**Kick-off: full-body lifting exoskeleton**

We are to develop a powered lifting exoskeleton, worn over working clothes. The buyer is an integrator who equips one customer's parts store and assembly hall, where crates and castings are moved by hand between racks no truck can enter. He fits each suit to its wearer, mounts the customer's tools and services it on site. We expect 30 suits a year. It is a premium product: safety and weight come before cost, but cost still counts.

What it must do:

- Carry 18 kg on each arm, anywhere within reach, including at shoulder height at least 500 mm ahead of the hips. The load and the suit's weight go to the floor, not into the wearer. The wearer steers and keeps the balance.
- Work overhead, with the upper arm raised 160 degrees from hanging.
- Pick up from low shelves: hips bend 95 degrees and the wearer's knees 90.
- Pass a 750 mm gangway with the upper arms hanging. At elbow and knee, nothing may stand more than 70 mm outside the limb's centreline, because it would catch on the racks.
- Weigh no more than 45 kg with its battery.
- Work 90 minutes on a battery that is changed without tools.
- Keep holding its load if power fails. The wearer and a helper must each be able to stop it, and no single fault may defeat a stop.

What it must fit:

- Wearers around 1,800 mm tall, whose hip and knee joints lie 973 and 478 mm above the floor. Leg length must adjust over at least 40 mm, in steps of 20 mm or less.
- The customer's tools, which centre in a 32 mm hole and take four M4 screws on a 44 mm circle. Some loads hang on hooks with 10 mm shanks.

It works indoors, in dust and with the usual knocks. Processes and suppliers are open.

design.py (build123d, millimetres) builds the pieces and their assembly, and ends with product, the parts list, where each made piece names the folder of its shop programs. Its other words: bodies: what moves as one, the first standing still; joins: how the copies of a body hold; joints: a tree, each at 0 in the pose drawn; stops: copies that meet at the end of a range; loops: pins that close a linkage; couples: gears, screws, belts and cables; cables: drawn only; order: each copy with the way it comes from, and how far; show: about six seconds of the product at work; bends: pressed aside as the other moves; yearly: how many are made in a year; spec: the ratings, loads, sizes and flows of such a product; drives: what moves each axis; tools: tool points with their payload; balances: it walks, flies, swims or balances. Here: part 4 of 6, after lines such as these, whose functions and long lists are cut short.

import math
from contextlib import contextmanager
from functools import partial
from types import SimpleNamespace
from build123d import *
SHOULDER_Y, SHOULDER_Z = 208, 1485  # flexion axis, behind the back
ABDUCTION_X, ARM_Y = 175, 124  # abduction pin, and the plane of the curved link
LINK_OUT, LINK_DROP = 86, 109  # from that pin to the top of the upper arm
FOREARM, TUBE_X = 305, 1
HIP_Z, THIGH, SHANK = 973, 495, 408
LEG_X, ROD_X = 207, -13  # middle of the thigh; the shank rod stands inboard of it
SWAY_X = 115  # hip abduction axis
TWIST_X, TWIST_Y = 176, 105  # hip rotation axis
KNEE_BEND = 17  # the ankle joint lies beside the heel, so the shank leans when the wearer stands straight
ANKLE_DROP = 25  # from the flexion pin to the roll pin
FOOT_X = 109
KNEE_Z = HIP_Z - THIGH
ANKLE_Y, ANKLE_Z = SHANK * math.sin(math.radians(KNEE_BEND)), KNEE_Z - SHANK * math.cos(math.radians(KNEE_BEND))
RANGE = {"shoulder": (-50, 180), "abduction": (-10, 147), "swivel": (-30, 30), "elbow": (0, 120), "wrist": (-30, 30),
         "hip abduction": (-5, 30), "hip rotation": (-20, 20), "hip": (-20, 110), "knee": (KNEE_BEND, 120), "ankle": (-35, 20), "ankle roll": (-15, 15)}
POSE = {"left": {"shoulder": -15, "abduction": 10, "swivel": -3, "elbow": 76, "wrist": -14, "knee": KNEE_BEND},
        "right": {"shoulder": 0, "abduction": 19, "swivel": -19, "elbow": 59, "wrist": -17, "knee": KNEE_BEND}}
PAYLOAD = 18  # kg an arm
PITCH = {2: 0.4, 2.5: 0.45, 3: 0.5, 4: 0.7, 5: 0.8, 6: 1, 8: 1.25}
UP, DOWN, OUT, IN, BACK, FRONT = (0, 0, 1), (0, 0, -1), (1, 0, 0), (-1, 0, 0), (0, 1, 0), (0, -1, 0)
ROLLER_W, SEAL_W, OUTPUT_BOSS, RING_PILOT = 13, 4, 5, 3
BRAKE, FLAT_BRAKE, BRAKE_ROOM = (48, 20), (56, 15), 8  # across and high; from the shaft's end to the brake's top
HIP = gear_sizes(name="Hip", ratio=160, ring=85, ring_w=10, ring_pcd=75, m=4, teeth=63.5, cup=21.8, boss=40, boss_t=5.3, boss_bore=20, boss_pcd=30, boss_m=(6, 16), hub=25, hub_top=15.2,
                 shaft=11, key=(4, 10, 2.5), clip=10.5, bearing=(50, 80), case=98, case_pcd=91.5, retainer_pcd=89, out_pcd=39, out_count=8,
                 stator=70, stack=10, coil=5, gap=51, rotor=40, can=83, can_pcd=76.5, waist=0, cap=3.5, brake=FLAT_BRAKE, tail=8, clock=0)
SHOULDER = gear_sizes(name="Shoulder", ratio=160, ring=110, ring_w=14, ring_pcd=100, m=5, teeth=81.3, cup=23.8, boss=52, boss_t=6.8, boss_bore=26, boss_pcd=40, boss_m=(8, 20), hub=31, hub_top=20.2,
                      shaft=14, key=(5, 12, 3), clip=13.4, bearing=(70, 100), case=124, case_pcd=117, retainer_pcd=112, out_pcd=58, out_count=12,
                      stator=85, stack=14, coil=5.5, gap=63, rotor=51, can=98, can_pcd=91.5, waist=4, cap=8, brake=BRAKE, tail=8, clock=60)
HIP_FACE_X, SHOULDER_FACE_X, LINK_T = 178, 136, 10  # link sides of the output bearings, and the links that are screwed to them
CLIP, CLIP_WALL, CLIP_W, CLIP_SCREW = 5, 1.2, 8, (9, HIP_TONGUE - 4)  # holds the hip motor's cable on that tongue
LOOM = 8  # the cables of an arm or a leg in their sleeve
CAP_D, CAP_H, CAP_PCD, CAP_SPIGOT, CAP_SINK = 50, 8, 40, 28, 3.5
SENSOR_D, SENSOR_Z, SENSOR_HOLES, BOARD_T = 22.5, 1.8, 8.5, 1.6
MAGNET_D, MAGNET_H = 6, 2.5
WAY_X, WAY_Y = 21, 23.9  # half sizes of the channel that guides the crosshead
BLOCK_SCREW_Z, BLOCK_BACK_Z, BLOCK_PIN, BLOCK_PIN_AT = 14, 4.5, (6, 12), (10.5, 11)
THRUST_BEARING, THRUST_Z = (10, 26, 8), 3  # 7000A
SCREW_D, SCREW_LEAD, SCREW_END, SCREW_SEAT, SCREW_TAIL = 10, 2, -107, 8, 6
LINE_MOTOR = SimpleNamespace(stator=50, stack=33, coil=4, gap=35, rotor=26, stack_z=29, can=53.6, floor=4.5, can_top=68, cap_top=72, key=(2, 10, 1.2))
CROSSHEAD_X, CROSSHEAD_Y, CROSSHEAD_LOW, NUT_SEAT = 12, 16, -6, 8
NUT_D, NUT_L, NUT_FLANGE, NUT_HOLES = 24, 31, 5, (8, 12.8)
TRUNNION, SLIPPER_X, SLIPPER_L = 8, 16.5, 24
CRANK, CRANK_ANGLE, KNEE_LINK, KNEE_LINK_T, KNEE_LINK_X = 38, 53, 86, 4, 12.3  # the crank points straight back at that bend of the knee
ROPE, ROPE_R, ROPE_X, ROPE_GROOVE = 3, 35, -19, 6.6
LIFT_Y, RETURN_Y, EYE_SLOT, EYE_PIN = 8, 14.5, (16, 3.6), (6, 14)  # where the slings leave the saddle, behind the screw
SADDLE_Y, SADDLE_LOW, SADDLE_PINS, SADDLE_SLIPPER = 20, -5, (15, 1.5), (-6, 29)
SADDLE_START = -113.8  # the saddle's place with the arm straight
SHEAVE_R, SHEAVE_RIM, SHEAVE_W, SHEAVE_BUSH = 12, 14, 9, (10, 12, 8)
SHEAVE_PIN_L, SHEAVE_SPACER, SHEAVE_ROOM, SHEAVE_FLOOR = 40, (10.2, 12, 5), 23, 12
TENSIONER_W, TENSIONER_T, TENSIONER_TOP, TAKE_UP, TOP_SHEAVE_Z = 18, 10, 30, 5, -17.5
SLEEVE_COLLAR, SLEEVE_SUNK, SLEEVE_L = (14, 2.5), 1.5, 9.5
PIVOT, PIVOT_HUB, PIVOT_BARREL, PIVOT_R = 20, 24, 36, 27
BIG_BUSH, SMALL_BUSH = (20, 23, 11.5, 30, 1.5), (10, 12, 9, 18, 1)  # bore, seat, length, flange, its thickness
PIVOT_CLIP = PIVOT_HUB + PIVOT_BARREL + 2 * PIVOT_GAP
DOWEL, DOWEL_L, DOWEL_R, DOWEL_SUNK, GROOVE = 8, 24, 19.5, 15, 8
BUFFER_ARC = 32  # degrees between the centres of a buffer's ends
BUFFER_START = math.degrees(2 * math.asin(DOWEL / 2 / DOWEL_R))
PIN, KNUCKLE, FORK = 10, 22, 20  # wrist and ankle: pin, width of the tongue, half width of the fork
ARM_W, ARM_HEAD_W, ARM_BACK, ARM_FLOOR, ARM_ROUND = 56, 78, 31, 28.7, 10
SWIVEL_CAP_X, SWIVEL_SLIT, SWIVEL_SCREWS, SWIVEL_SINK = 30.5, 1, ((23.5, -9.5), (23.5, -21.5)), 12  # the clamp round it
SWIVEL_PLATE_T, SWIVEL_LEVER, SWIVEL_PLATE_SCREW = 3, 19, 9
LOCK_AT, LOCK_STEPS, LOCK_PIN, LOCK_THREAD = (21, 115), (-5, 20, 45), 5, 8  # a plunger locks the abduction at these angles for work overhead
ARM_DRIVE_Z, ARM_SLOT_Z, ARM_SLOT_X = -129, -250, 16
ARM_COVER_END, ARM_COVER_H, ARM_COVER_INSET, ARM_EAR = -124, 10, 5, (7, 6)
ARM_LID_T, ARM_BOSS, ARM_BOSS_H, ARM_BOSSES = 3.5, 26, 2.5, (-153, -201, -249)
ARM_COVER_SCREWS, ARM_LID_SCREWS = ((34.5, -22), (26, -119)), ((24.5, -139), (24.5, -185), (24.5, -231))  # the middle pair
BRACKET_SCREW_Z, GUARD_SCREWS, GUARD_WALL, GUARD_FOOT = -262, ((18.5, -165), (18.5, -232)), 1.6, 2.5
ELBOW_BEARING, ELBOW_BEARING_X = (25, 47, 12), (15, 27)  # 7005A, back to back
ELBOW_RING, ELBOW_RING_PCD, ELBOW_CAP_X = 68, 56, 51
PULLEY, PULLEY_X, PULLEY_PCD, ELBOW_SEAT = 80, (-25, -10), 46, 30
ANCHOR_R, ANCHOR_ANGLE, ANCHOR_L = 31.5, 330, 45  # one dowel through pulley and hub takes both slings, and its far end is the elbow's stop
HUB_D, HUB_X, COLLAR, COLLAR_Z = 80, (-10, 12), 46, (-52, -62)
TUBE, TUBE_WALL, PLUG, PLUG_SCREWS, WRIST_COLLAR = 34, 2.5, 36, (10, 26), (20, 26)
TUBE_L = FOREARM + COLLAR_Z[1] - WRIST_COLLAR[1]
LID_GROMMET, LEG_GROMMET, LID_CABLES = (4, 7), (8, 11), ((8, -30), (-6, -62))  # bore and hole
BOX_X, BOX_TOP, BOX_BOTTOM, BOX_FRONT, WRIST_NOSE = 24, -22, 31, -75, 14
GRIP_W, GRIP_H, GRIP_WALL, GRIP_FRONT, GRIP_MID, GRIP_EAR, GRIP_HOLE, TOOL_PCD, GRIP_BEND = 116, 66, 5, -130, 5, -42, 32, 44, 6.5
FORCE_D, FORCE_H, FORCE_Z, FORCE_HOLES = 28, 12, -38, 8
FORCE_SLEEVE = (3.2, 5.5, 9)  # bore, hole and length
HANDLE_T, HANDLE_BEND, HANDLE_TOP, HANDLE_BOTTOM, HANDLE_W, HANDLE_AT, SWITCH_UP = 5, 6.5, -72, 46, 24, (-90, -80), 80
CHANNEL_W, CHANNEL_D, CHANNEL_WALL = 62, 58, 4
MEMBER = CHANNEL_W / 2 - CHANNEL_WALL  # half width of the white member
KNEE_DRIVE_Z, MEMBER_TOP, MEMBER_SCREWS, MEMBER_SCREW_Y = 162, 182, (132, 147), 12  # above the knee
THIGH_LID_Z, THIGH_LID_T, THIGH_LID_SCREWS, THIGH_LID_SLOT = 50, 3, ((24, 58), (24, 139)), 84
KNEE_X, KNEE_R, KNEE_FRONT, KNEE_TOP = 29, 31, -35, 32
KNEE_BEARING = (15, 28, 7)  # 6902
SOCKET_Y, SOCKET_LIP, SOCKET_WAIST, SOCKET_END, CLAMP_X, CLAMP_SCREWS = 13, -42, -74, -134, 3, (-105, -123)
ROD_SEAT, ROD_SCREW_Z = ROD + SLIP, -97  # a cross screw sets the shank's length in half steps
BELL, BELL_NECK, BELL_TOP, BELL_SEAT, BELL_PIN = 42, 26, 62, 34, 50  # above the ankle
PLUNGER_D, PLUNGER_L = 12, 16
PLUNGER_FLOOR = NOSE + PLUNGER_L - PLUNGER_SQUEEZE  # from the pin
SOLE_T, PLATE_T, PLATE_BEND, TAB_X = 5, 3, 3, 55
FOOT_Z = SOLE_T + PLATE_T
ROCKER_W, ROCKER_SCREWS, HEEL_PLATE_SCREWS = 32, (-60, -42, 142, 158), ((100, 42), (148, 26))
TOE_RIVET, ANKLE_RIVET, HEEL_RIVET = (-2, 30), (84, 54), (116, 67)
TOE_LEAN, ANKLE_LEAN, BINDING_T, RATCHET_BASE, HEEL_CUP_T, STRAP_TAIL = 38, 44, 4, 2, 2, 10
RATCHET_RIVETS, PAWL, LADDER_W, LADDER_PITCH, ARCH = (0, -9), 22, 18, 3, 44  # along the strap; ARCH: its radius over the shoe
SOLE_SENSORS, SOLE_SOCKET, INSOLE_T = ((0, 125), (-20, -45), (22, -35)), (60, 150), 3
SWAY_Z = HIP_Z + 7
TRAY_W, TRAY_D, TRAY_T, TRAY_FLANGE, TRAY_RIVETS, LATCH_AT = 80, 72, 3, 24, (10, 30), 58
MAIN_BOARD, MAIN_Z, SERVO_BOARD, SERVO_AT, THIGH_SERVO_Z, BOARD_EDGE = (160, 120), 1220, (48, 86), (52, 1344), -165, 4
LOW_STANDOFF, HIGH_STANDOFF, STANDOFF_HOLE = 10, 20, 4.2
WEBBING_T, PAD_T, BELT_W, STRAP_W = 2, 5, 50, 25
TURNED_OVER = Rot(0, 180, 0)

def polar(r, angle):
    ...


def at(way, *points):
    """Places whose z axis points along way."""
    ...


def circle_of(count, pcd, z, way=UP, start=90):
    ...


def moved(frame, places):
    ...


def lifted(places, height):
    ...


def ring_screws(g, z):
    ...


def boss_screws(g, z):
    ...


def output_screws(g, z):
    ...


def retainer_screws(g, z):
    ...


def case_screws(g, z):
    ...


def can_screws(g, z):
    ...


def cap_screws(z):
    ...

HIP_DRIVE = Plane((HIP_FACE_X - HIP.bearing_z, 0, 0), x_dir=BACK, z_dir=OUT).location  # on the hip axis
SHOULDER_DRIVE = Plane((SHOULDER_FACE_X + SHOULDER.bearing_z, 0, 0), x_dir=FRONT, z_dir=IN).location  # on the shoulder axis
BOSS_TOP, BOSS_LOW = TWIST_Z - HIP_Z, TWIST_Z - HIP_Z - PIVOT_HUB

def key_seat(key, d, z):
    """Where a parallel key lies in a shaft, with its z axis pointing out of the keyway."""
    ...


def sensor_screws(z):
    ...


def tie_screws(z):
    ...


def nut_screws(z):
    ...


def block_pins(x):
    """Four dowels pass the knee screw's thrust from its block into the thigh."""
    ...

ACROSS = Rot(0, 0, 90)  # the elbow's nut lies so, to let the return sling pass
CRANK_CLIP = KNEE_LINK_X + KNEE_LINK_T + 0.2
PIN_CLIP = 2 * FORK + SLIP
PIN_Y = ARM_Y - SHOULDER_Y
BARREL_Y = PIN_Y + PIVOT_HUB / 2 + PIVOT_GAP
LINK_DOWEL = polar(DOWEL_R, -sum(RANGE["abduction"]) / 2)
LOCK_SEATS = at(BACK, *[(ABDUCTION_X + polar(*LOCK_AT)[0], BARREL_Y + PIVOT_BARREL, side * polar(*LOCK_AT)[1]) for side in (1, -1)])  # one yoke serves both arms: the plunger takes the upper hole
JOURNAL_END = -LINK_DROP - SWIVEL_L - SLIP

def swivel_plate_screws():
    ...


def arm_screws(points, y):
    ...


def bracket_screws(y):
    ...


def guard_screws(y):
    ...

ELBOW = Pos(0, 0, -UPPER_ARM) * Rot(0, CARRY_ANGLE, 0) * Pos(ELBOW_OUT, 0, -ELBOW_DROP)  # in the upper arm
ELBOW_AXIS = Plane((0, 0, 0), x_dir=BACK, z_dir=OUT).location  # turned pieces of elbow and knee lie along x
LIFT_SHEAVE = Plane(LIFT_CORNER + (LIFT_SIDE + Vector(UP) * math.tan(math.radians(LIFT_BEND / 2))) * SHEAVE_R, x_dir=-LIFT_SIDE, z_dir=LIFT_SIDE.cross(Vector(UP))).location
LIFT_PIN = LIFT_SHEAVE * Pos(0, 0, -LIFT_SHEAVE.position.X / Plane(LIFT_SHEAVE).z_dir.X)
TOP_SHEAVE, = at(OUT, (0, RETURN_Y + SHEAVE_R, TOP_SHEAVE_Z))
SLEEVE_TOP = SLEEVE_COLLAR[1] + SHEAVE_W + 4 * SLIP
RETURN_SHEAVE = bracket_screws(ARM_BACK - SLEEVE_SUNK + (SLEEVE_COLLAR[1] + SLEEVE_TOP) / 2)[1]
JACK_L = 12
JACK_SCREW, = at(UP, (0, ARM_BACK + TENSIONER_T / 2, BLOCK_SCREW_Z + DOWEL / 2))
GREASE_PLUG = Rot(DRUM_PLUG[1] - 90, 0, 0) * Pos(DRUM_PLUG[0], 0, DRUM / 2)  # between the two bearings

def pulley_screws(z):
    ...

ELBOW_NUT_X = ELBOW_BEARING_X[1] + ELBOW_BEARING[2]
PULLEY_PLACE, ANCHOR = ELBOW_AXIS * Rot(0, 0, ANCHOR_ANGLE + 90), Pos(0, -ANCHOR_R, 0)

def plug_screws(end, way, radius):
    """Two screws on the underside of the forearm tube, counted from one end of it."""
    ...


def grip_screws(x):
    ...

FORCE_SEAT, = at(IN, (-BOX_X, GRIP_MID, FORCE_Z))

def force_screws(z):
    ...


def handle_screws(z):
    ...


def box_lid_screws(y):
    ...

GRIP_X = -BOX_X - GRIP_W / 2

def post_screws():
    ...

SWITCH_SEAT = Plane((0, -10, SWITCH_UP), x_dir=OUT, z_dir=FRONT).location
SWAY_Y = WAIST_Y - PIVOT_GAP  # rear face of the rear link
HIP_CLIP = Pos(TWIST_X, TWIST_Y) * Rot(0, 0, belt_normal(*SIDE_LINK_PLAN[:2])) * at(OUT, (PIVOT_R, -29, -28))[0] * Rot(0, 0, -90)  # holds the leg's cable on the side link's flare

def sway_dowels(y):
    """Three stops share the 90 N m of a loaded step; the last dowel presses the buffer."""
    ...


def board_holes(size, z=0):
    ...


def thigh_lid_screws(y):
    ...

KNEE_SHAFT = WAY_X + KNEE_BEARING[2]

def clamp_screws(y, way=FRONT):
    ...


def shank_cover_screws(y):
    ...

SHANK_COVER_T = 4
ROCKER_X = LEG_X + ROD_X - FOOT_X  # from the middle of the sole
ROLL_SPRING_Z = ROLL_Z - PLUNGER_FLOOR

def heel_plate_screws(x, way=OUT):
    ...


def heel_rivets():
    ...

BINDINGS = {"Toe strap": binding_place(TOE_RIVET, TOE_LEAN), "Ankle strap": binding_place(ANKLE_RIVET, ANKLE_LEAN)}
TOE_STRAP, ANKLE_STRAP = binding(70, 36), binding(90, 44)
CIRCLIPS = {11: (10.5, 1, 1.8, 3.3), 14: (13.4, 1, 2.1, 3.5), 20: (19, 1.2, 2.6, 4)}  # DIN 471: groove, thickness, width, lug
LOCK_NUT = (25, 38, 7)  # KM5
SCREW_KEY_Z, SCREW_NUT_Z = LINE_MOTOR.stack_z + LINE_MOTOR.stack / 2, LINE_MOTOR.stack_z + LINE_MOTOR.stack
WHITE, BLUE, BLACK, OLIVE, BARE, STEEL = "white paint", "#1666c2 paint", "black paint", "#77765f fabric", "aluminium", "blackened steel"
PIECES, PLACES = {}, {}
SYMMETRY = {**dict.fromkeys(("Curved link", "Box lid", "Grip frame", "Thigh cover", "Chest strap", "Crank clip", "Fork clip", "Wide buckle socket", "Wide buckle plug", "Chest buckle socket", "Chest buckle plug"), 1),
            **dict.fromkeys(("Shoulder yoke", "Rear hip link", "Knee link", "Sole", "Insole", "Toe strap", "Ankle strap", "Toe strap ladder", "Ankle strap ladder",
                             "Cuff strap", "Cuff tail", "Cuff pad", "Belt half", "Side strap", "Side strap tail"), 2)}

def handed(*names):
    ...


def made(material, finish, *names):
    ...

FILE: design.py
def bought(name, sold_as, material, finish, grams, **more):
    PIECES[name] = {"bought": sold_as, "material": material, "finish": finish, "grams": grams, **more}


def standard(sold_as, *names):
    PIECES.update({name: {"bought": sold_as} for name in names})


def thread(male, d, pitch, start, end, place=Location()):
    return {"male": male, "d": d, "pitch": pitch, "from": list((place * Pos(0, 0, start)).position), "to": list((place * Pos(0, 0, end)).position)}


made("aluminium 6061-T6", WHITE, *handed("shoulder gear housing", "sensor box"), "Shoulder retainer", "Shoulder motor housing", "Shoulder end cap", "Upper arm housing", "Swivel cap", "Upper arm lid",
     "Elbow ring", "Sensor cap", "Bearing cap", "Forearm tube", "Wrist end", "Lower thigh", "Thigh lid", "Ankle bell", "Waist bar", "Spine tube")
made("aluminium 6061-T6", BLUE, *handed("thigh channel", "hip gear housing"), "Hip retainer", "Hip motor housing", "Hip end cap")
made("aluminium 6061-T6", BARE, "Bearing block", "Motor can", "Motor cap", "Magnet cup")
made("aluminium 7075-T6", WHITE, *handed("elbow bracket", "side hip link", "shank head"), "Shoulder yoke", "Curved link", "Pulley shaft", "Forearm hub", "Rear hip link", "Shank rod", "Ankle cross", "Foot rocker")
made("aluminium 7075-T6", BARE, "Hip output hub", "Shoulder output hub", "Hip rotor shaft", "Shoulder rotor shaft", "Rotor hub", "Rope saddle", "Sheave", "Tensioner")
made("aluminium 5052-H32", BLACK, *handed("foot plate"), "Back plate", "Battery tray", "Cuff bar")
made("aluminium 5052-H32", WHITE, *handed("handle bracket"), "Grip frame", "Box lid")
made("alloy steel 42CrMo4", STEEL, "Crosshead", "Knee link", "Swivel plate")
made("alloy steel 42CrMo4", "nickel", "Crank pin", "Pivot pin", "Fork pin", "Dowel sleeve")
made("stainless steel 304", "stainless steel", "Hip sensor rod", "Shoulder sensor rod", "Knee shaft")
made("acetal (POM)", "white plastic", "Slipper", "Saddle slipper")
made("PA12", WHITE, *handed("thigh cuff", "rope guard"), "Upper arm cover", "Handle post", "Back cover", "Stop box")
made("PA12", BLUE, *handed("shank cover"), "Thigh cover", "Heel plate")
made("PP", "black plastic", "Heel cup")
made("rubber", "black rubber", "Sole", "Toe strap", "Ankle strap", "Battery pad")
made("foam", "black rubber", "Hip buffer")
made("fabric", OLIVE, *handed("shoulder strap"), "Belt half", "Chest strap")
made("fabric", "black fabric", "Side strap", "Side strap tail", "Cuff strap", "Cuff tail")
made("foam", OLIVE, *handed("hip pad"), "Back pad")
made("foam", "black fabric", "Cuff pad", "Insole")
made("FR4", "green", "Main board", "Servo board", "Sensor board")

for name, reducer, grams in (("Hip", "strain wave reducer, high-torque cup component set 25, 160 to 1, 87 N m", (210, 84, 126)), ("Shoulder", "strain wave reducer, high-torque cup component set 32, 160 to 1, 178 N m", (445, 178, 267))):
    bought(f"{name} circular spline", reducer, "cast iron", "grey steel", grams[0])
    bought(f"{name} flexspline", reducer, "alloy steel", "bright steel", grams[1])
    bought(f"{name} wave generator", reducer, "bearing steel", "bright steel", grams[2])
for name, motor, grams in (("Hip", "70 x 10, bore 40, 0.75 N m, 48 V 7.2 A", (195, 72)), ("Shoulder", "85 x 14, bore 51, 1.5 N m, 48 V 9.2 A", (355, 129)), ("Screw drive", "50 x 33, bore 26, 1 N m, 48 V 10 A", (250, 94))):
    bought(f"{name} stator", f"frameless torque motor {motor}, Hall sensors", "laminated silicon steel and copper", "copper", grams[0])
    bought(f"{name} rotor", f"frameless torque motor {motor}, Hall sensors", "steel ring with neodymium magnets", "nickel", grams[1])

for g, load, grams in ((HIP, 20.9, (157, 113)), (SHOULDER, 27.7, (200, 150))):
    for ring, mass in zip(("outer", "inner"), grams):
        bought(f"{g.name} roller bearing {ring} ring", f"crossed roller bearing {g.bearing[0]} x {g.bearing[1]} x {ROLLER_W}, split outer ring, {load} kN", "bearing steel", "ground steel", mass)
    bought(f"{g.name} seal", f"grease lip seal {g.land} x {g.land + 2 * SEAL_W} x {SEAL_W}, NBR", "rubber NBR", "black rubber", 5)
for name, key in (("Hip", HIP.key), ("Shoulder", SHOULDER.key), ("Screw drive", LINE_MOTOR.key)):
    bought(f"{name} key", f"round-ended key DIN 6885 A, {key[0]} x {key[0]} x {key[1]}", "steel C45", "bright steel", round(0.007 * key[0] ** 2 * key[1], 1))
for name, shaft in (("Hip circlip", HIP.shaft), ("Shoulder circlip", SHOULDER.shaft), ("Pivot circlip", PIVOT)):
    bought(name, f"shaft circlip DIN 471 {shaft} x {CIRCLIPS[shaft][1]}", "spring steel", "blackened spring steel", round(0.0033 * shaft**2, 1), flexible=True)
for name, torque, shaft, size in (("Shoulder", 2, SHOULDER.tail, BRAKE), ("Elbow", 2, SCREW_TAIL, BRAKE), ("Hip", 1.3, HIP.tail, FLAT_BRAKE), ("Knee", 2, SCREW_TAIL, BRAKE)):
    brake = f"permanent-magnet power-off brake {torque} N m, 24 V 11 W, bore {shaft}, {size[0]} x {size[1]}"
    bought(f"{name} brake", brake, "steel and copper", BLUE if name == "Hip" else "zinc steel", 170)
    bought(f"{name} brake disc", brake, "steel with friction lining", "grey steel", 20)
ROLLER_SCREW = f"planetary roller screw and flanged nut {SCREW_D} x {SCREW_LEAD}, thread {-SCREW_END} long, ends machined to order, 11 kN dynamic, 17 kN static"
bought("Roller screw", ROLLER_SCREW, "bearing steel", "bright steel", 100, threads=[thread(True, SCREW_SEAT, 1, SCREW_NUT_Z - 2, LINE_MOTOR.can_top)])
bought("Roller nut", ROLLER_SCREW, "bearing steel", "grey steel", 85)
for name, size, grams in (("Thrust bearing", THRUST_BEARING, (4, 8)), ("Elbow bearing", ELBOW_BEARING, (30, 48))):
    for ring, mass in zip(("inner", "outer"), grams):
        bought(f"{name} {ring} ring", "angular contact ball bearing {} x {} x {}, 30 degrees, matched for pairs".format(*size), "bearing steel", "ground steel", mass)
for ring, mass in (("inner", 7), ("outer", 11)):
    bought(f"Knee bearing {ring} ring", "full-complement sealed ball bearing {} x {} x {}, 3.3 kN static".format(*KNEE_BEARING), "bearing steel", "ground steel", mass)
for name, number in (("Front bearing", 6803), ("Rear bearing", 6801)):
    standard(f"BEARING {number}", f"{name} inner ring", f"{name} outer ring")
for name, bush, grams in (("Pivot bush", BIG_BUSH, 12), ("Fork bush", SMALL_BUSH, 3.4)):
    bought(name, "flanged composite bush {} x {} x {}, flange {}".format(*bush), "mild steel strip with sintered bronze and PTFE lining", "tin-plated steel", grams)
bought("Link bush", f"wrapped composite bush {TRUNNION} x {TRUNNION + 2} x {KNEE_LINK_T}", "mild steel strip with sintered bronze and PTFE lining", "tin-plated steel", 0.9)
bought("Elbow lock nut", "slotted lock nut KM5, M25 x 1.5, self-locking", "steel", STEEL, 25, threads=[thread(False, LOCK_NUT[0], 1.5, 0, LOCK_NUT[2])])
for name, kind, length, grams in (("Arm lock", "a long thread", PIVOT_BARREL + 1, (12, 10)), ("Battery latch", "a short thread for sheet", TRAY_T, (5, 5))):
    sold_as = f"index plunger M{LOCK_THREAD} with {kind}, hardened pin {LOCK_PIN} x 6, with a rest position"
    bought(name, sold_as, "steel", "zinc steel", grams[0], threads=[thread(True, LOCK_THREAD, PITCH[LOCK_THREAD], 0, -length)])
    bought(f"{name} pin", sold_as, "hardened steel with a plastic knob", "black plastic", grams[1])
bought("Sheave bush", "wrapped composite bush {} x {} x {}".format(*SHEAVE_BUSH), "mild steel strip with sintered bronze and PTFE lining", "tin-plated steel", 2)
bought("Sheave spacer", "plastic spacer {} x {} x {}".format(*SHEAVE_SPACER), "acetal (POM)", "white plastic", 0.2)
bought("Ankle spring", f"polyurethane spring plug {PLUNGER_D} x {PLUNGER_L}, 80 Shore A", "polyurethane rubber", "#d9a441 rubber", 2)
bought("Force sensor", f"three-axis force sensor 200 N, {FORCE_D} x {FORCE_H}, 5 V bridges", "aluminium", BARE, 20, threads=[thread(False, 4, PITCH[4], 0, -7.5, place) for place in handle_screws(FORCE_H)])
bought("Force amplifier", "three-channel bridge amplifier with an attitude sensor, CAN and two switch inputs, 12 V 1 W, potted, 28 x 40 x 12", "epoxy", "black plastic", 20)
bought("Enabling switch", "three-position enabling switch 16 mm, off when let go or squeezed, 2 poles, 24 V 1 A", "plastic", "black plastic", 8)
bought("Sole sensor", "film pressure sensor 18 mm with a long film lead, 1000 N, self-adhesive", "PET film", "black plastic", 0.3)
bought("Sole socket", "potted adapter from three film leads to a 4-way plug 5 wide, 12 x 18 x 7", "epoxy", "black plastic", 2)
bought("Battery", "lithium-ion battery pack 12S3P, 43.2 V, 7.5 Ah, 324 Wh, 40 A, with protection board (BMS) and thermistor", "lithium-ion cells in a plastic case", "black plastic", 1900)
bought("Battery socket", "shrouded blade socket for a slide-in battery pack, 60 V 40 A", "nylon PA66 and brass", "black plastic", 14)
bought("Dump resistor", "aluminium-clad wirewound resistor 10 ohm, 50 W", "aluminium", BARE, 30)
for name, finish, grams in (("Emergency stop", "#e8c417 plastic", 14), ("Emergency stop head", "#c0281e plastic", 6)):
    bought(name, "emergency stop button 16 mm, 30 mm head, twist release, 2 NC, 3 A", "plastic", finish, grams, threads=[thread(True, 16, 1, 0, -12)] * (name == "Emergency stop"))
bought("Main switch", "snap-in rocker switch, 2-pole, 60 V DC 10 A, for a 28.7 x 22 cut-out", "plastic", "black plastic", 14)
bought("Charge socket", "panel socket for the charger, M12 A-coded, 4 pins, 60 V 4 A, thread M16 x 1", "nickel-plated brass", "nickel", 18, threads=[thread(True, 16, 1, 0, -16)])
bought("Panel nut", "hex lock nut M16x1, 19 across flats, 2.5 high", "brass", "nickel", 2.5, threads=[thread(False, 16, 1, 0, 2.5)])
bought("Stacking standoff", f"brass spacer with stud, M3 x {HIGH_STANDOFF}", "brass", "brass", 4,
       threads=[thread(True, 3, PITCH[3], 0, -6), thread(False, 3, PITCH[3], HIGH_STANDOFF, HIGH_STANDOFF - 7)])
for name, width, grams in (("Wide buckle", BELT_W, (13, 10)), ("Chest buckle", STRAP_W, (3.5, 2.5))):
    for part, mass in zip(("socket", "plug"), grams):
        bought(f"{name} {part}", f"side release buckle for {width} mm webbing, adjustable", "acetal (POM)", "black plastic", mass)
for name, (inside, hole), wall in (("Lid grommet", LID_GROMMET, 2), ("Leg grommet", LEG_GROMMET, CHANNEL_WALL)):
    bought(name, f"rubber grommet, bore {inside}, for a hole of {hole} in a wall of {wall}", "rubber", "black rubber", 0.5)
for name, d in (("Cable clip", CLIP), ("Loom clip", LOOM)):
    bought(name, f"P-clip, cable clamp and cord grip for {d} mm, screw M3", "nylon PA66", "black plastic", d / 10)
bought("Cable sleeve", "rubber cable sleeve grommet {} x {} x {}".format(*FORCE_SLEEVE), "rubber", "black rubber", 0.2)
bought("Ratchet", "ratchet buckle for 18 mm ladder strap", "aluminium", "#c8281e paint", 22)
for name, grams in zip(BINDINGS, (8, 10)):
    bought(f"{name} ladder", f"toothed ladder strap {LADDER_W} mm for a ratchet buckle, pitch {LADDER_PITCH}", "nylon PA66", "black plastic", grams)
for name, width in (("Belt keeper", BELT_W), ("Chest keeper", STRAP_W)):
    bought(name, f"keeper loop for {width} mm webbing", "acetal (POM)", "#77765f plastic" if width == BELT_W else "black plastic", width / 20)
for name, norm, d, length in (("Stop dowel", 8734, DOWEL, DOWEL_L), ("Anchor dowel", 8734, DOWEL, ANCHOR_L), ("Sheave pin", 8734, SHEAVE_BUSH[0], SHEAVE_PIN_L), ("Tensioner pin", 8734, SHEAVE_BUSH[0], TENSIONER_W),
                              ("Eye pin", 8734, *EYE_PIN), ("Block pin", 8735, *BLOCK_PIN)):
    bought(name, f"hardened dowel pin ISO {norm}, {d} x {length}", "hardened steel 100Cr6", "ground steel", round(0.0061 * d**2 * length, 1))
for name, sold_as in {"Magnet": f"MAGNET {MAGNET_D}x{MAGNET_H}", "Bell pin": f"ISO2338 4x{BELL_NECK}", "Crank clip": "DIN6799 6", "Fork clip": "DIN6799 8", "Screw nut": "ISO4035 M8x1",
                      "Clamp nut": "ISO10511 M4", "Cuff washer": "ISO7089 M4", "Tensioner washer": "ISO7089 M4", "Sleeve washer": "ISO7089 M6", "Jack screw": f"ISO4026 M5x{JACK_L}", "Grease plug": "ISO4026 M4x5",
                      "Post screw": "TAPPING 4.2x16", "Clinch standoff": f"STANDOFF M3x{LOW_STANDOFF}"}.items():
    standard(sold_as, name)


def fastener(kind, size):
    """The name of a screw or rivet, which joins the list when it is first used. Screws in metal, and the rotors' nuts, go in with medium threadlocker."""
    name, sold_as = f"{kind} {size}", {"Cap screw": "ISO4762 {} 12.9", "Button screw": "ISO7380 {}", "Countersunk screw": "ISO10642 {}", "Rivet": "RIVET {}"}[kind]
    PIECES[name] = {"bought": sold_as.format(size), "finish": "zinc steel" if kind == "Cap screw" else "stainless steel"}
    return name


cap, button, countersunk, rivet = (partial(fastener, kind) for kind in ("Cap screw", "Button screw", "Countersunk screw", "Rivet"))


# ================================================================ putting it together
# Bought bushes, seals and clinch standoffs are drawn at the size of their seats; it is their own oversize or collar that gives the "press"
BODIES, JOINS, JOINTS, STOPS, LOOPS, COUPLES, BENDS, DRIVES, TOOLS, CABLES, ORDER = {"back": []}, [], [], [], [], [], [], [], [], [], []


class Fitter:
    """Places the copies of one side and notes their bodies, joins and steps. Places and ways are given in the frame that it works in, as for the left side."""

    def __init__(self, side):
        self.side, self.sign, self.steps = side, 1 if side == "left" else -1, ORDER
        self.work_on("back", Location())

    def named(self, name):
        return name if name == "back" else f"{self.side} {name}"

    def work_on(self, body, frame):
        self.body, self.frame = body, frame

    def mirrored(self, v):
        return Vector(self.sign * v.X, v.Y, v.Z)

    def point(self, p, frame=None):
        return [round(c, 3) for c in self.mirrored(((frame or self.frame) * Pos(p)).position)]

    def way(self, v, frame=None):
        return [round(c, 6) for c in self.mirrored(Plane(frame or self.frame).from_local_coords(v) - (frame or self.frame).position)]

    def copy(self, name, place=Location(), body=None, **joins):
        name = name if name in PIECES else f"{self.side.title()} {name.lower()}"
        plane = Plane(self.frame * place)
        x, _, z = (self.mirrored(axis) * (self.sign if k == SYMMETRY.get(name, 0) else 1) for k, axis in enumerate((plane.x_dir, plane.y_dir, plane.z_dir)))
        PLACES.setdefault(name, []).append(Plane(self.mirrored(plane.origin), x_dir=x, z_dir=z).location)
        copy = f"{name}-{len(PLACES[name])}"
        BODIES.setdefault(self.named(body or self.body), []).append(copy)
        JOINS.extend([copy, other, join] for join, other in joins.items())
        return copy

    def step(self, copies, way, travel, frame=None):
        """way: where they come from, or a list of moves from their place outward."""
        moves = {"path": [self.way(move, frame) for move in way]} if isinstance(way, list) else {"from": self.way(way, frame), "travel": travel}
        self.steps.append({"put": copies, **(moves if self.steps else {})})

    def put(self, name, place=Location(), way=None, travel=60, body=None, **joins):
        """Without a way, it comes down its own z axis."""
        copy = self.copy(name, place, body, **joins)
        self.step([copy], way or UP, travel, None if way else self.frame * place)
        return copy

    def fix(self, name, places, travel=60, body=None, **joins):
        """Fasteners; those that point the same way go in at one step."""
        rows = {}
        for place in places:
            rows.setdefault(tuple(round(c, 3) for c in self.way(UP, place)), (place, []))[1].append(self.copy(name, place, body, **joins))
        for place, copies in rows.values():
            self.step(copies, UP, travel, self.frame * place)
        return [copy for _, copies in rows.values() for copy in copies]

    def bearing(self, name, place, way, outer, inner, travel=60):
        """outer and inner: the body of each ring, and the copy that it is pressed into or onto, if any."""
        rings = [self.copy(f"{name} {ring} ring", place, body, **({"press": seat} if seat else {})) for ring, (body, seat) in (("outer", outer), ("inner", inner))]
        self.step(rings, way, travel)
        return rings

    @contextmanager
    def aside(self, name, way, travel=80):
        """What is built inside comes in as one, and the work goes on where it was."""
        steps, body, frame, self.steps = self.steps, self.body, self.frame, []
        yield
        ORDER.append({"group": self.named(name), "steps": self.steps})
        self.steps, self.body, self.frame = steps, body, frame
        self.step(["@" + self.named(name)], way, travel)

    def joint(self, name, kind, on, moves, point, axis, **more):
        JOINTS.append({"name": self.named(name), "type": kind, "on": self.named(on), "moves": self.named(moves), "at": self.point(point), "axis": self.way(axis), **more})

    def travel(self, name):
        return [end - POSE[self.side].get(name, 0) for end in RANGE[name]]

    def hinge(self, name, on, moves, point, axis, stops, after=None, driven=False, ends=2, **more):
        """One of the suit's axes, with stops at both ends or only at the first. Those that aren't driven follow the wearer."""
        if after:
            more["after"] = {self.named(joint): angle - POSE[self.side].get(joint, 0) for joint, angle in after.items()}
        if not driven:
            more.setdefault("holds_by", "hand")  # at hip and ankle it is the wearer's leg
        STOPS.extend({"joint": self.named(name), "at": end, "between": stops} for end in self.travel(name)[:ends])
        self.joint(name, "hinge", on, moves, point, Vector(axis) * self.sign, range=self.travel(name), **more)

    def couple(self, follows, drive, ratio, **how):
        COUPLES.append({"follows": self.named(follows), "drive": self.named(drive), "ratio": ratio, **how})

    def drive(self, joint, motor, rated, peak, speed):
        DRIVES.append({"joint": self.named(joint), "by": motor, "rated": rated, "peak": peak, "speed": speed, "brake": True})


ORIGIN = (0, 0, 0)
ELBOW_SENSOR, KNEE_SENSOR = (ELBOW_AXIS * Pos(0, 0, x) * Rot(0, 0, 120) for x in (ELBOW_CAP_X, KNEE_X))  # their cables leave to the rear
POST = Plane((HANDLE_AT[0], HANDLE_BOTTOM - HANDLE_T, HANDLE_AT[1]), x_dir=OUT, z_dir=FRONT).location


def fit_sensor(f, name, place, screw):
    """A cap with its board, over a magnet."""
    with f.aside(f"{name} sensor", Plane(place).z_dir, 30):
        f.put("Sensor cap", place)
        f.put("Sensor board", place * Pos(0, 0, SENSOR_Z), -Plane(place).z_dir, 20)
        f.fix(cap("M2x6"), moved(place, sensor_screws(SENSOR_Z)))
    f.fix(cap(screw), moved(place, cap_screws(CAP_H - CAP_SINK)))


def fit_brake(f, name, place, rotor, clock=Location()):
    f.step([f.copy(f"{name} brake", place * clock), f.copy(f"{name} brake disc", place, rotor)], UP, 40)


def geared_drive(f, g, output, ratio):
    """Built on the body that carries its housing, in the drive's own frame. Gives the motor's two parts, and that housing."""
    n, joint, case = g.name, g.name.lower(), f.body
    rotor_body, turned = f"{joint} rotor", Rot(0, 0, POSE[f.side].get(joint, 0))
    gear_housing = f.put(f"{n} gear housing")
    f.bearing(f"{n} roller bearing", Pos(0, 0, g.bearing_z), DOWN, (case, None), (output, None))
    seal_z = g.bearing_z - OUTPUT_BOSS + 0.5
    with f.aside(f"{joint} retainer", DOWN):
        f.put(f"{n} seal", Pos(0, 0, seal_z), DOWN, 20, press=f.put(f"{n} retainer"))
    f.fix(countersunk("M3x12"), retainer_screws(g, seal_z))
    hub = f.put(f"{n} output hub", turned, body=output)
    flexspline = f.put(f"{n} flexspline", turned, body=output)
    f.fix(cap("M{}x{}".format(*g.boss_m)), moved(turned, boss_screws(g, g.boss_t - g.cup)), body=output)
    f.put(f"{n} circular spline")
    f.fix(cap(f"M{g.m}x{5 * g.m}"), ring_screws(g, g.ring_w))
    f.work_on(case, f.frame * Rot(0, 0, g.clock))
    with f.aside(f"{joint} motor", UP):
        housing = f.put(f"{n} motor housing")
        front = f.bearing("Front bearing", Pos(0, 0, g.front_z), UP, (case, housing), (rotor_body, None))
        stator = f.put(f"{n} stator", glue=housing)
        with f.aside(f"{joint} rotor", UP):
            shaft = f.put(f"{n} rotor shaft", body=rotor_body)
            rotor = f.put(f"{n} rotor", body=rotor_body, glue=shaft)
        f.put(f"{n} key", key_seat(g.key, g.shaft, g.hub_top / 2).location, [(0, 5, 0), (0, 0, -40)], body=rotor_body)
        generator = f.put(f"{n} wave generator", way=DOWN, body=rotor_body)
        f.put(f"{n} circlip", Pos(0, 0, -1.05), DOWN, 20, rotor_body, snap=shaft)
        with f.aside(f"{joint} end cap", UP):
            rear = f.bearing("Rear bearing", Pos(0, 0, g.rear_z), DOWN, (case, f.put(f"{n} end cap")), (rotor_body, None))
        JOINS.extend([ring, shaft, "press"] for ring in (front[1], rear[1]))
        f.fix(cap("M3x10"), can_screws(g, g.can_top + 3))
    f.fix(cap("M3x25" if g is SHOULDER else "M3x20"), case_screws(g, g.wall + 2.5))
    fit_brake(f, n, Pos(0, 0, g.cap_top), rotor_body)
    with f.aside(f"{joint} sensor rod", UP, 130):
        rod = f.put(f"{n} sensor rod", body=output, press=hub)
        cup = f.put("Magnet cup", Pos(0, 0, g.sensor_z - 1), body=output, glue=rod)
        f.put("Magnet", Pos(0, 0, g.sensor_z - 1 - MAGNET_H), body=output, glue=cup)
    fit_sensor(f, joint, Pos(0, 0, g.sensor_z), f"M3x{g.brake[1] + 10}")
    f.joint(rotor_body, "hinge", case, rotor_body, ORIGIN, Vector(UP) * (f.sign if g is SHOULDER else -f.sign))
    f.couple(rotor_body, joint, ratio, between=[generator, flexspline], unit=True)
    return [stator, rotor], gear_housing


def screw_drive(f, joint, trunnion_z, travel, ropes=False):
    """Built on the body that carries its block, in the drive's own frame. travel: the lowest and highest place of the crosshead."""
    m, case, rotor_body, slide = LINE_MOTOR, f.body, f"{joint} rotor", f"{joint} slide"
    block = f.put("Bearing block")
    for k in range(2):
        f.bearing("Thrust bearing", Pos(0, 0, THRUST_Z + k * THRUST_BEARING[2]), UP, (case, None), (rotor_body, None))
    with f.aside(f"{joint} screw", DOWN, 110):
        place = Pos(0, 0, trunnion_z)
        nut_place = place * ACROSS if ropes else place
        screw, nut = f.copy("Roller screw", body=rotor_body), f.copy("Roller nut", nut_place, slide)
        f.step([screw, nut], UP, 0)
        head = f.put("Rope saddle" if ropes else "Crosshead", place, DOWN, 90, slide)
        f.fix(cap("M3x12"), moved(nut_place, nut_screws(NUT_SEAT + NUT_FLANGE)), body=slide)
        if ropes:
            f.put("Eye pin", *moved(place, at(BACK, (0, SADDLE_Y - EYE_PIN[1], SADDLE_PINS[1]))), travel=30, body=slide, press=head)
    f.put("Screw drive key", key_seat(m.key, SCREW_SEAT, SCREW_KEY_Z).location, travel=30, body=rotor_body)
    clock = Location() if ropes else ACROSS  # the knee motor's cable leaves toward the side cover
    with f.aside(f"{joint} stator", UP):
        stator = f.put("Screw drive stator", glue=f.put("Motor can", clock))
    with f.aside(f"{joint} rotor", UP):
        rotor = f.put("Screw drive rotor", body=rotor_body, glue=f.put("Rotor hub", body=rotor_body))
    f.put("Screw nut", Pos(0, 0, SCREW_NUT_Z), body=rotor_body)
    f.put("Motor cap", clock)
    f.fix(cap("M3x60"), tie_screws(m.cap_top), 70)
    fit_brake(f, joint.title(), Pos(0, 0, m.cap_top), rotor_body, clock)
    f.fix(button("M3x25"), moved(clock, cap_screws(m.cap_top + BRAKE[1])))
    f.joint(slide, "slide", case, slide, (0, 0, trunnion_z), UP, range=[round(z - trunnion_z, 2) for z in travel])
    f.joint(rotor_body, "hinge", case, rotor_body, ORIGIN, UP)
    f.couple(rotor_body, slide, -360 / SCREW_LEAD, between=[screw, nut], unit=True)
    return [stator, rotor], block, head


def fit_slippers(f, name, joint, trunnion_z, head):
    for turn in (Rot(), Rot(0, 0, 180)):
        f.put(name, *moved(turn, at(OUT, (SLIPPER_X, 0, trunnion_z))), travel=30, body=f"{joint} slide", press=head)


def fit_bushes(f, name, place, length, seat, second=None):
    """Two flanged bushes, in both ends of a bore that begins at place."""
    return f.put(name, place, travel=30, press=seat), f.put(name, place * Pos(0, 0, -length) * TURNED_OVER, second, 30, press=seat)


def fit_pivot_clip(f, pin_place, pin, body):
    f.put("Pivot circlip", pin_place * Pos(0, 0, -PIVOT_CLIP - 0.05) * TURNED_OVER, travel=15, body=body, snap=pin)


def fit_fork_pin(f, place, clip_way):
    f.put("Fork pin", place)
    f.put("Fork clip", place * Pos(0, 0, -PIN_CLIP - 1.025) * Rot(0, 0, clip_way), Plane(place * Rot(0, 0, clip_way)).x_dir * -1, 30)


def fit_buffer(f, face, angle, seat):
    return f.put("Hip buffer", face.location * Rot(0, 0, angle - 90) * Pos(0, 0, -GROOVE), travel=30, glue=seat)


def fit_servo_stack(f, place, sheet, thickness):
    """Two servo boards, one over the other; place lies on the sheet."""
    low = LOW_STANDOFF - thickness
    high = low + BOARD_T + HIGH_STANDOFF
    for copy in [f.copy("Clinch standoff", hole, press=sheet) for hole in moved(place, board_holes(SERVO_BOARD, -thickness))]:
        f.step([copy], DOWN, 30, f.frame * place)
    f.put("Servo board", place * Pos(0, 0, low))
    f.fix("Stacking standoff", moved(place, board_holes(SERVO_BOARD, low + BOARD_T)))
    f.put("Servo board", place * Pos(0, 0, high))
    f.fix(cap("M3x6"), moved(place, board_holes(SERVO_BOARD, high + BOARD_T)))


def fit_clip(f, name, place, screw="M3x8"):
    f.put(name, place, travel=30)
    f.put(cap(screw), place * Pos(0, 0, 2 * CLIP_WALL), travel=30)


def fit_buckle(f, name, place, way, straps):
    """The socket takes the strap at its -x end, the plug the one at its +x end."""
    f.step([f.copy(f"{name} {part}", place, sew=strap) for part, strap in zip(("socket", "plug"), straps)], way, 40)  # the plug's strap is threaded round its bar, to be pulled tight


# ---------------------------------------------------------------- arms
ROPE_RATIO = math.radians(ROPE_R)  # mm of the saddle for a degree of the elbow; one sling pays out what the other takes in


def arm_frames(side):
    pose = POSE[side]
    shoulder = Pos(0, SHOULDER_Y, SHOULDER_Z) * Rot(-pose["shoulder"], 0, 0)
    link = shoulder * Pos(ABDUCTION_X, PIN_Y, 0) * Rot(0, -pose["abduction"], 0)
    upper = link * Pos(LINK_OUT, 0, -LINK_DROP) * Rot(0, 0, pose["swivel"])
    forearm = upper * ELBOW * Rot(-pose["elbow"], 0, 0)
    wrist = forearm * Pos(TUBE_X, 0, -FOREARM)
    return SimpleNamespace(drive=Pos(0, SHOULDER_Y, SHOULDER_Z) * SHOULDER_DRIVE, shoulder=shoulder, link=link, upper=upper, elbow=upper * ELBOW, forearm=forearm, wrist=wrist, grip=wrist * Rot(0, pose["wrist"], 0),
                           trunnion=SADDLE_START + ROPE_RATIO * pose["elbow"])


def fit_grip(f):
    box = f.put("Sensor box")
    f.put("Cable sleeve", FORCE_SEAT * Pos(0, 0, -FORCE_SLEEVE[2]), travel=20, glue=box)
    f.put("Force amplifier", *at(BACK, (2.5, BOX_TOP + 5, -46)), glue=box)
    f.put("Box lid", Pos(0, BOX_BOTTOM + 1, 0), BACK)
    f.fix(button("M3x6"), box_lid_screws(BOX_BOTTOM + 2))
    f.fix("Lid grommet", at(BACK, *[(x, BOX_BOTTOM + 2, z) for x, z in LID_CABLES]), 15)
    frame = f.put("Grip frame", Pos(0, GRIP_MID, 0), IN)
    f.fix(button("M4x10"), grip_screws(-BOX_X - GRIP_WALL), 30)
    f.put("Force sensor", FORCE_SEAT, travel=30)
    f.fix(cap("M3x12"), moved(FORCE_SEAT, force_screws(5)), 30)
    with f.aside("handle", FRONT, 110):
        f.put("Handle bracket")
        f.put("Enabling switch", POST * SWITCH_SEAT, travel=30, glue=f.put("Handle post", POST, IN))
        f.fix("Post screw", post_screws())
    f.fix(button("M4x10"), moved(FORCE_SEAT, handle_screws(FORCE_H + HANDLE_T)), 30)
    TOOLS.append({"on": frame, "at": f.point((GRIP_X, GRIP_MID, GRIP_FRONT)), "payload_kg": PAYLOAD})
    return box


def fit_forearm(f, a):
    f.work_on("forearm", a.forearm)
    hub = f.put("Forearm hub", Pos(TUBE_X, 0, 0))
    anchor = f.put("Anchor dowel", PULLEY_PLACE * ANCHOR * Pos(0, 0, PULLEY_X[0]), press=hub)
    shaft = f.put("Pulley shaft", PULLEY_PLACE, IN, 90)
    f.fix(cap("M5x20"), moved(PULLEY_PLACE, pulley_screws(PULLEY_X[0] + 5)))
    f.put("Magnet", ELBOW_AXIS * Pos(0, 0, ELBOW_CAP_X - 1 - MAGNET_H), glue=shaft)
    tube = Pos(TUBE_X, 0, COLLAR_Z[1] - TUBE_L)
    f.put("Forearm tube", tube, DOWN)
    f.fix(button("M5x10"), moved(tube, plug_screws(TUBE_L, -1, TUBE / 2)))
    f.work_on("forearm", a.wrist)
    with f.aside("wrist end", DOWN):
        end = f.put("Wrist end")
        fit_bushes(f, "Fork bush", *at(BACK, (0, KNUCKLE / 2, 0)), KNUCKLE, end)
    f.fix(button("M5x10"), plug_screws(WRIST_COLLAR[1], 1, TUBE / 2))
    f.work_on("grip", a.grip)
    with f.aside("grip", DOWN):
        box = fit_grip(f)
    fit_fork_pin(f, *at(FRONT, (0, -FORK, 0)), -90)
    f.hinge("wrist", "forearm", "grip", ORIGIN, BACK, [box, end], {"shoulder": 60})
    return anchor


def fit_sheave(f, name, place, way, spacers=False):
    with f.aside(f"{name} sheave", way, 40):
        f.put("Sheave bush", place * Pos(0, 0, -SHEAVE_BUSH[2] / 2), travel=20, press=f.put("Sheave", place))
    for side in (place, place * TURNED_OVER) * spacers:
        f.put("Sheave spacer", side * Pos(0, 0, SHEAVE_W / 2), way, 40)


def fit_elbow(f, a):
    f.work_on("upper arm", a.elbow)
    bracket = f.put("Elbow bracket")
    fit_sheave(f, "lifting", ELBOW.inverse() * LIFT_SHEAVE, Plane(ELBOW.inverse()).z_dir, spacers=True)
    f.put("Sheave pin", ELBOW.inverse() * LIFT_PIN * Pos(0, 0, -SHEAVE_PIN_L / 2), press=bracket)
    f.put("Grease plug", GREASE_PLUG * Pos(0, 0, -0.5), travel=20)
    for x in ELBOW_BEARING_X:
        f.bearing("Elbow bearing", ELBOW_AXIS * Pos(0, 0, x), OUT, ("upper arm", None), ("forearm", None))
    with f.aside("forearm", IN, 100):
        anchor = fit_forearm(f, a)
    f.put("Elbow lock nut", ELBOW_AXIS * Pos(0, 0, ELBOW_NUT_X), body="forearm")
    f.put("Elbow ring", ELBOW_AXIS)
    f.fix(cap("M4x16"), moved(ELBOW_AXIS, circle_of(4, ELBOW_RING_PCD, ELBOW_CAP_X - 4.5, start=45)))
    fit_sensor(f, "elbow", ELBOW_SENSOR, "M3x8")
    f.hinge("elbow", "upper arm", "forearm", ORIGIN, IN, [anchor, bracket], {"shoulder": 60}, driven=True)


def fit_return_run(f, a, block):
    """On the upper arm's back: the bracket's sleeves, the return sling's two sheaves and their guard."""
    sleeves = bracket_screws(ARM_BACK - SLEEVE_SUNK)
    f.fix("Dowel sleeve", sleeves, 30)
    fit_sheave(f, "return", RETURN_SHEAVE, BACK)
    f.fix("Sleeve washer", lifted(sleeves, SLEEVE_TOP))
    f.fix(cap("M6x30"), lifted(sleeves, SLEEVE_TOP + 1.6))
    f.work_on("upper arm", a.upper * Pos(0, 0, ARM_DRIVE_Z))
    f.put("Stop dowel", *at(BACK, (0, WAY_Y - DOWEL, BLOCK_SCREW_Z)), press=block)
    with f.aside("tensioner", BACK):
        fork = f.put("Tensioner")
        fit_sheave(f, "top", TOP_SHEAVE, DOWN)
        f.put("Tensioner pin", TOP_SHEAVE * Pos(0, 0, -TENSIONER_W / 2), press=fork)
    f.put("Jack screw", JACK_SCREW * Pos(0, 0, JACK_L), travel=20)
    seat, = at(BACK, (0, ARM_BACK + TENSIONER_T, BLOCK_BACK_Z))
    f.put("Tensioner washer", seat)
    f.put(cap("M4x25"), seat * Pos(0, 0, 0.8))
    f.work_on("upper arm", a.upper)
    f.put("Rope guard", way=BACK)
    f.fix(cap("M2.5x6"), guard_screws(ARM_BACK + GUARD_FOOT))


def fit_upper_arm(f, a):
    f.work_on("upper arm", a.upper)
    housing = f.put("Upper arm housing")
    pin_place, = at(FRONT, (0, -PIVOT_HUB / 2, 0))
    with f.aside("curved link", UP):
        f.work_on("link", a.link)
        link = f.put("Curved link")
        pin = f.put("Pivot pin", pin_place, travel=80, press=link)
        dowel = f.put("Stop dowel", *at(BACK, (LINK_DOWEL[0], PIVOT_HUB / 2 - DOWEL_SUNK, LINK_DOWEL[1])), press=link)
    clamp = f.put("Swivel cap", way=FRONT)
    f.fix(cap("M6x25"), arm_screws(SWIVEL_SCREWS, SWIVEL_SINK - WAY_Y))
    f.work_on("link", a.link * Pos(LINK_OUT, 0, JOURNAL_END - SWIVEL_PLATE_T))
    plate = f.copy("Swivel plate")
    f.step([plate], FRONT, 60, a.upper)
    f.fix(button("M4x10"), swivel_plate_screws(), 30)
    f.work_on("upper arm", a.upper)
    f.hinge("swivel", "link", "upper arm", ORIGIN, UP, [housing, plate], {"shoulder": 60}, holds_by=[clamp, link])
    with f.aside("elbow drive", FRONT):
        f.work_on("upper arm", a.upper * Pos(0, 0, ARM_DRIVE_Z))
        motor, block, head = screw_drive(f, "elbow", a.trunnion, [SADDLE_START + ROPE_RATIO * end for end in RANGE["elbow"]], ropes=True)
        fit_slippers(f, "Saddle slipper", "elbow", a.trunnion, head)
    with f.aside("elbow", FRONT):
        fit_elbow(f, a)
    fit_return_run(f, a, block)
    f.put("Upper arm lid", way=FRONT)
    f.fix(countersunk("M2.5x10"), arm_screws(ARM_LID_SCREWS, -WAY_Y - ARM_LID_T))
    f.put("Upper arm cover", way=FRONT)
    f.fix(cap("M2.5x12"), arm_screws(ARM_COVER_SCREWS, -WAY_Y - ARM_EAR[1]))
    f.couple("elbow slide", "elbow", round(ROPE_RATIO, 4), cable=True)
    f.drive("elbow", motor, 88, 135, 170)
    return pin_place, pin, dowel


def fit_shoulder(f):
    a = arm_frames(f.side)
    f.work_on("back", a.drive)
    with f.aside("shoulder drive", BACK, 120):
        motor, housing = geared_drive(f, SHOULDER, "shoulder", -SHOULDER.ratio)
        f.work_on("shoulder", a.shoulder)
        with f.aside("yoke", OUT):
            yoke = f.put("Shoulder yoke")
            fit_bushes(f, "Pivot bush", *at(FRONT, (ABDUCTION_X, BARREL_Y, 0)), PIVOT_BARREL, yoke)
        f.fix(cap("M5x20"), moved(SHOULDER_DRIVE, output_screws(SHOULDER, SHOULDER.bearing_z - LINK_T)))
        f.hinge("shoulder", "back", "shoulder", ORIGIN, IN, [yoke, housing], {"abduction": 35}, driven=True)
    f.drive("shoulder", motor, 178, 400, 90)
    return yoke

def fit_arm(f, yoke):
    a = arm_frames(f.side)
    f.work_on("link", a.link)
    with f.aside("arm", FRONT, 120):
        pin_place, pin, dowel = fit_upper_arm(f, a)
    fit_pivot_clip(f, pin_place, pin, "link")
    lock = a.link.inverse() * a.shoulder * LOCK_SEATS[0]
    f.step([f.copy(name, lock, "shoulder") for name in ("Arm lock", "Arm lock pin")], BACK, 60)
    f.hinge("abduction", "shoulder", "link", ORIGIN, FRONT, [dowel, yoke], {"shoulder": 90})


# ---------------------------------------------------------------- legs
THIGH_FRAME, KNEE_FRAME = Pos(LEG_X, 0, HIP_Z), Pos(LEG_X, 0, KNEE_Z)
SHANK_FRAME = KNEE_FRAME * Rot(KNEE_BEND, 0, 0)
BELL_FRAME, CROSS_FRAME, FOOT_FRAME = SHANK_FRAME * Pos(ROD_X, 0, -SHANK), Pos(LEG_X + ROD_X, ANKLE_Y, ANKLE_Z), Pos(FOOT_X, 0, 0)


ARM_UP, FOOT_UP = {"abduction": 25, "shoulder": 90}, {"knee": 75}


def knee_linkage(bend):
    """Where the crank pin lies at that bend of the knee, and how high the crosshead stands."""
    y, z = polar(CRANK, bend - CRANK_ANGLE)
    return y, z, z + math.sqrt(KNEE_LINK**2 - y**2)


def fit_foot(f):
    f.work_on("foot", FOOT_FRAME)
    plate = f.put("Foot plate")
    rocker = f.put("Foot rocker", Pos(ROCKER_X, 0, 0))
    f.fix(button("M5x10"), at(DOWN, *[(ROCKER_X, y, SOLE_T) for y in ROCKER_SCREWS]))
    f.put("Sole", Pos(0, 0, SOLE_T / 2), DOWN, glue=plate)
    f.fix("Sole sensor", [Pos(x, y, FOOT_Z) for x, y in SOLE_SENSORS], glue=plate)
    f.put("Sole socket", Pos(*SOLE_SOCKET, FOOT_Z), travel=30, glue=plate)
    f.put("Insole", Pos(0, 0, FOOT_Z + INSOLE_T / 2), travel=100, glue=plate)
    f.put("Heel cup", Pos(0, 0, HEEL_RIVET[1]))
    f.fix(rivet(f"4x{PLATE_T + HEEL_CUP_T}"), heel_rivets(), 12)
    for (name, place), sizes in zip(BINDINGS.items(), (TOE_STRAP, ANKLE_STRAP)):
        seat = place * Pos(-TAB_X, 0, 0) * Rot(0, -90, 0)
        ratchet = f.put("Ratchet", seat)
        f.fix(rivet(f"4x{PLATE_T + RATCHET_BASE}"), [seat * Pos(0, y, RATCHET_BASE) for y in RATCHET_RIVETS], 12)
        with f.aside(name.lower(), Plane(place).y_dir, 100):
            f.put(name, place)
            f.put(f"{name} ladder", place, Plane(place).y_dir, snap=ratchet)
            f.fix(rivet(f"4x{2 * BINDING_T}"), [place * sizes.rivet], 12)
        f.fix(rivet(f"4x{PLATE_T + BINDING_T}"), moved(place, at(OUT, (TAB_X + BINDING_T, 0, 0))), 12)
    springs = [f.put("Ankle spring", Pos(ROCKER_X, ANKLE_Y, ROLL_SPRING_Z), glue=rocker)]
    f.work_on("ankle cross", CROSS_FRAME)
    with f.aside("ankle cross", UP):
        cross = f.put("Ankle cross")
        fit_bushes(f, "Fork bush", *at(OUT, (KNUCKLE / 2, 0, 0)), KNUCKLE, cross)
        fit_bushes(f, "Fork bush", *at(BACK, (0, KNUCKLE / 2, -ANKLE_DROP)), KNUCKLE, cross)
    f.work_on("foot", CROSS_FRAME)
    fit_fork_pin(f, *at(BACK, (0, FORK, -ANKLE_DROP)), 90)
    f.hinge("ankle roll", "ankle cross", "foot", (0, 0, -ANKLE_DROP), BACK, [rocker, cross], FOOT_UP)
    f.work_on("shank", BELL_FRAME)
    with f.aside("shank rod", UP):
        bell = f.put("Ankle bell")
        springs.append(f.put("Ankle spring", Pos(0, 0, PLUNGER_FLOOR - PLUNGER_L), DOWN, glue=bell))
        rod = f.put("Shank rod", Pos(0, 0, BELL_SEAT), glue=bell)
        f.put("Bell pin", *at(BACK, (0, -BELL_NECK / 2, BELL_PIN)), press=bell)
    fit_fork_pin(f, *at(OUT, (FORK, 0, 0)), 0)
    f.hinge("ankle", "shank", "ankle cross", ORIGIN, IN, [cross, bell], FOOT_UP)
    BENDS.extend([spring, cross] for spring in springs)
    f.work_on("foot", FOOT_FRAME * Pos(ROCKER_X + ROCKER_W / 2 + 1.5, 0, 0))
    f.put("Heel plate", way=OUT)
    f.fix(button("M3x8"), heel_plate_screws(1.5))
    return rod


def fit_knee(f):
    crank_y, crank_z, trunnion = knee_linkage(KNEE_BEND)
    f.work_on("thigh", KNEE_FRAME)
    member = f.put("Lower thigh")
    with f.aside("knee drive", BACK, 100):
        f.work_on("thigh", KNEE_FRAME * Pos(0, 0, KNEE_DRIVE_Z))
        motor, block, crosshead = screw_drive(f, "knee", trunnion - KNEE_DRIVE_Z, [knee_linkage(end)[2] - KNEE_DRIVE_Z for end in RANGE["knee"]])
        f.work_on("shank", KNEE_FRAME)
        crank = ELBOW_AXIS * Pos(crank_y, crank_z, 0)
        for name, way in (("outer", OUT), ("inner", IN)):
            link = crank * Pos(0, 0, way[0] * (KNEE_LINK_X + KNEE_LINK_T / 2)) * Rot(0, 0, math.degrees(math.atan2(trunnion - crank_z, -crank_y)))
            with f.aside(f"{name} knee link", way, 30):
                f.fix("Link bush", [link * Pos(x, 0, -KNEE_LINK_T / 2) for x in (0, KNEE_LINK)], 20, "knee link", press=f.put("Knee link", link, body="knee link"))
            if way == OUT:
                with f.aside("shank head", IN):
                    head = f.put("Shank head", Rot(KNEE_BEND, 0, 0))
                    f.put("Crank pin", crank, press=head)
        for way in (1, -1):
            f.put("Crank clip", crank * Pos(0, 0, way * (CRANK_CLIP + 0.375) - 0.35) * Rot(0, 0, 180), BACK, 30)
        fit_slippers(f, "Slipper", "knee", trunnion, crosshead)
    f.fix(countersunk("M4x10"), at(IN, (-MEMBER, 0, KNEE_DRIVE_Z + BLOCK_SCREW_Z)))
    f.fix("Block pin", moved(Pos(0, 0, KNEE_DRIVE_Z), block_pins(MEMBER - BLOCK_PIN[1])), 30, press=block)
    rings = [f.bearing("Knee bearing", *at(way, (way[0] * WAY_X, 0, 0)), way, ("thigh", None), ("shank", None)) for way in (OUT, IN)]
    shaft = f.put("Knee shaft", ELBOW_AXIS, travel=80, body="shank", press=head)
    JOINS.extend([inner, shaft, "press"] for _, inner in rings)
    f.put("Magnet", ELBOW_AXIS * Pos(0, 0, KNEE_SHAFT - MAGNET_H), body="shank", glue=shaft)
    inner = Rot(0, 0, 180) * KNEE_SENSOR
    fit_sensor(f, "knee", KNEE_SENSOR, "M3x10")
    f.put("Bearing cap", inner)
    f.fix(countersunk("M3x10"), moved(inner, cap_screws(3)))
    f.put("Thigh lid", Plane((0, WAY_Y, 0), x_dir=IN, z_dir=BACK).location)
    f.fix(countersunk("M2.5x10"), thigh_lid_screws(WAY_Y + THIGH_LID_T))
    f.fix(countersunk("M4x10"), at(BACK, (0, WAY_Y + THIGH_LID_T, KNEE_DRIVE_Z + BLOCK_BACK_Z)))
    f.hinge("knee", "thigh", "shank", ORIGIN, OUT, [head, member], driven=True, ends=1)
    f.joint("knee link", "hinge", "shank", "knee link", (0, crank_y, crank_z), OUT)
    LOOPS.append({"between": [f.named("knee link"), f.named("knee slide")], "at": f.point((0, 0, trunnion)), "axis": f.way(OUT)})
    f.drive("knee", motor, 90, 170, 170)  # at a lever of 36; the crank's is 22 with the leg straight, 40 at 60 degrees and 31 in a squat
    f.work_on("shank", SHANK_FRAME)
    f.put("Shank cover", way=FRONT)
    f.fix(countersunk("M3x10"), shank_cover_screws(-SOCKET_Y - SHANK_COVER_T))
    with f.aside("foot", DOWN):
        JOINS.append([head, fit_foot(f), "clamp"])
    f.fix(cap("M4x25"), at(BACK, (ROD_X, SOCKET_Y, ROD_SCREW_Z)))
    f.fix(cap("M4x35"), clamp_screws(-SOCKET_Y))
    f.fix("Clamp nut", clamp_screws(SOCKET_Y, BACK))


def fit_hip(f):
    f.work_on("thigh", Pos(0, 0, HIP_Z) * HIP_DRIVE)
    motor, housing = geared_drive(f, HIP, "side hip link", HIP.ratio)
    f.drive("hip", motor, 84, 200, 115)
    fit_clip(f, "Cable clip", Pos(CLIP_SCREW[0], -CLIP_SCREW[1], 0) * Rot(0, 0, 90))
    f.work_on("side hip link", Pos(0, 0, HIP_Z))
    top, half = BOSS_TOP, PIVOT_BARREL / 2
    twist_place, = at(DOWN, (TWIST_X, TWIST_Y, top - PIVOT_HUB))
    with f.aside("side hip link", IN):
        side_link = f.put("Side hip link")
        twist_pin = f.put("Pivot pin", twist_place, travel=80, press=side_link)
        fit_clip(f, "Loom clip", HIP_CLIP)
        buffers = [fit_buffer(f, Plane((TWIST_X, TWIST_Y, top)), 90 + way * (BUFFER_START + BUFFER_ARC / 2), side_link) for way in (1, -1)]
    f.fix(cap("M5x20"), moved(HIP_DRIVE, output_screws(HIP, HIP.bearing_z - LINK_T)))
    f.hinge("hip", "side hip link", "thigh", (LEG_X, 0, 0), IN, [housing, side_link], ARM_UP, driven=True)
    with f.aside("rear hip link", UP):
        f.work_on("rear hip link", Pos(SWAY_X, SWAY_Y, SWAY_Z))
        x, y = TWIST_X - SWAY_X, TWIST_Y - SWAY_Y
        rear_link, sway_place = f.put("Rear hip link"), *at(FRONT, (0, -PIVOT_HUB, 0))
        fit_bushes(f, "Pivot bush", Pos(x, y, half), PIVOT_BARREL, rear_link)
        sway_pin = f.put("Pivot pin", sway_place, travel=80, press=rear_link)
        sway = f.fix("Stop dowel", sway_dowels(-DOWEL_SUNK), press=rear_link)
        twist = f.fix("Stop dowel", at(DOWN, *[(x, y + way * DOWEL_R, DOWEL_SUNK - half) for way in (-1, 1)]), press=rear_link)
    fit_pivot_clip(f, twist_place, twist_pin, "side hip link")
    f.hinge("hip rotation", "rear hip link", "side hip link", (TWIST_X, TWIST_Y, top), UP, [twist[0], side_link], {**ARM_UP, **FOOT_UP})
    BENDS.extend([buffer, twist[1]] for buffer in buffers)
    return sway_place, sway_pin, sway
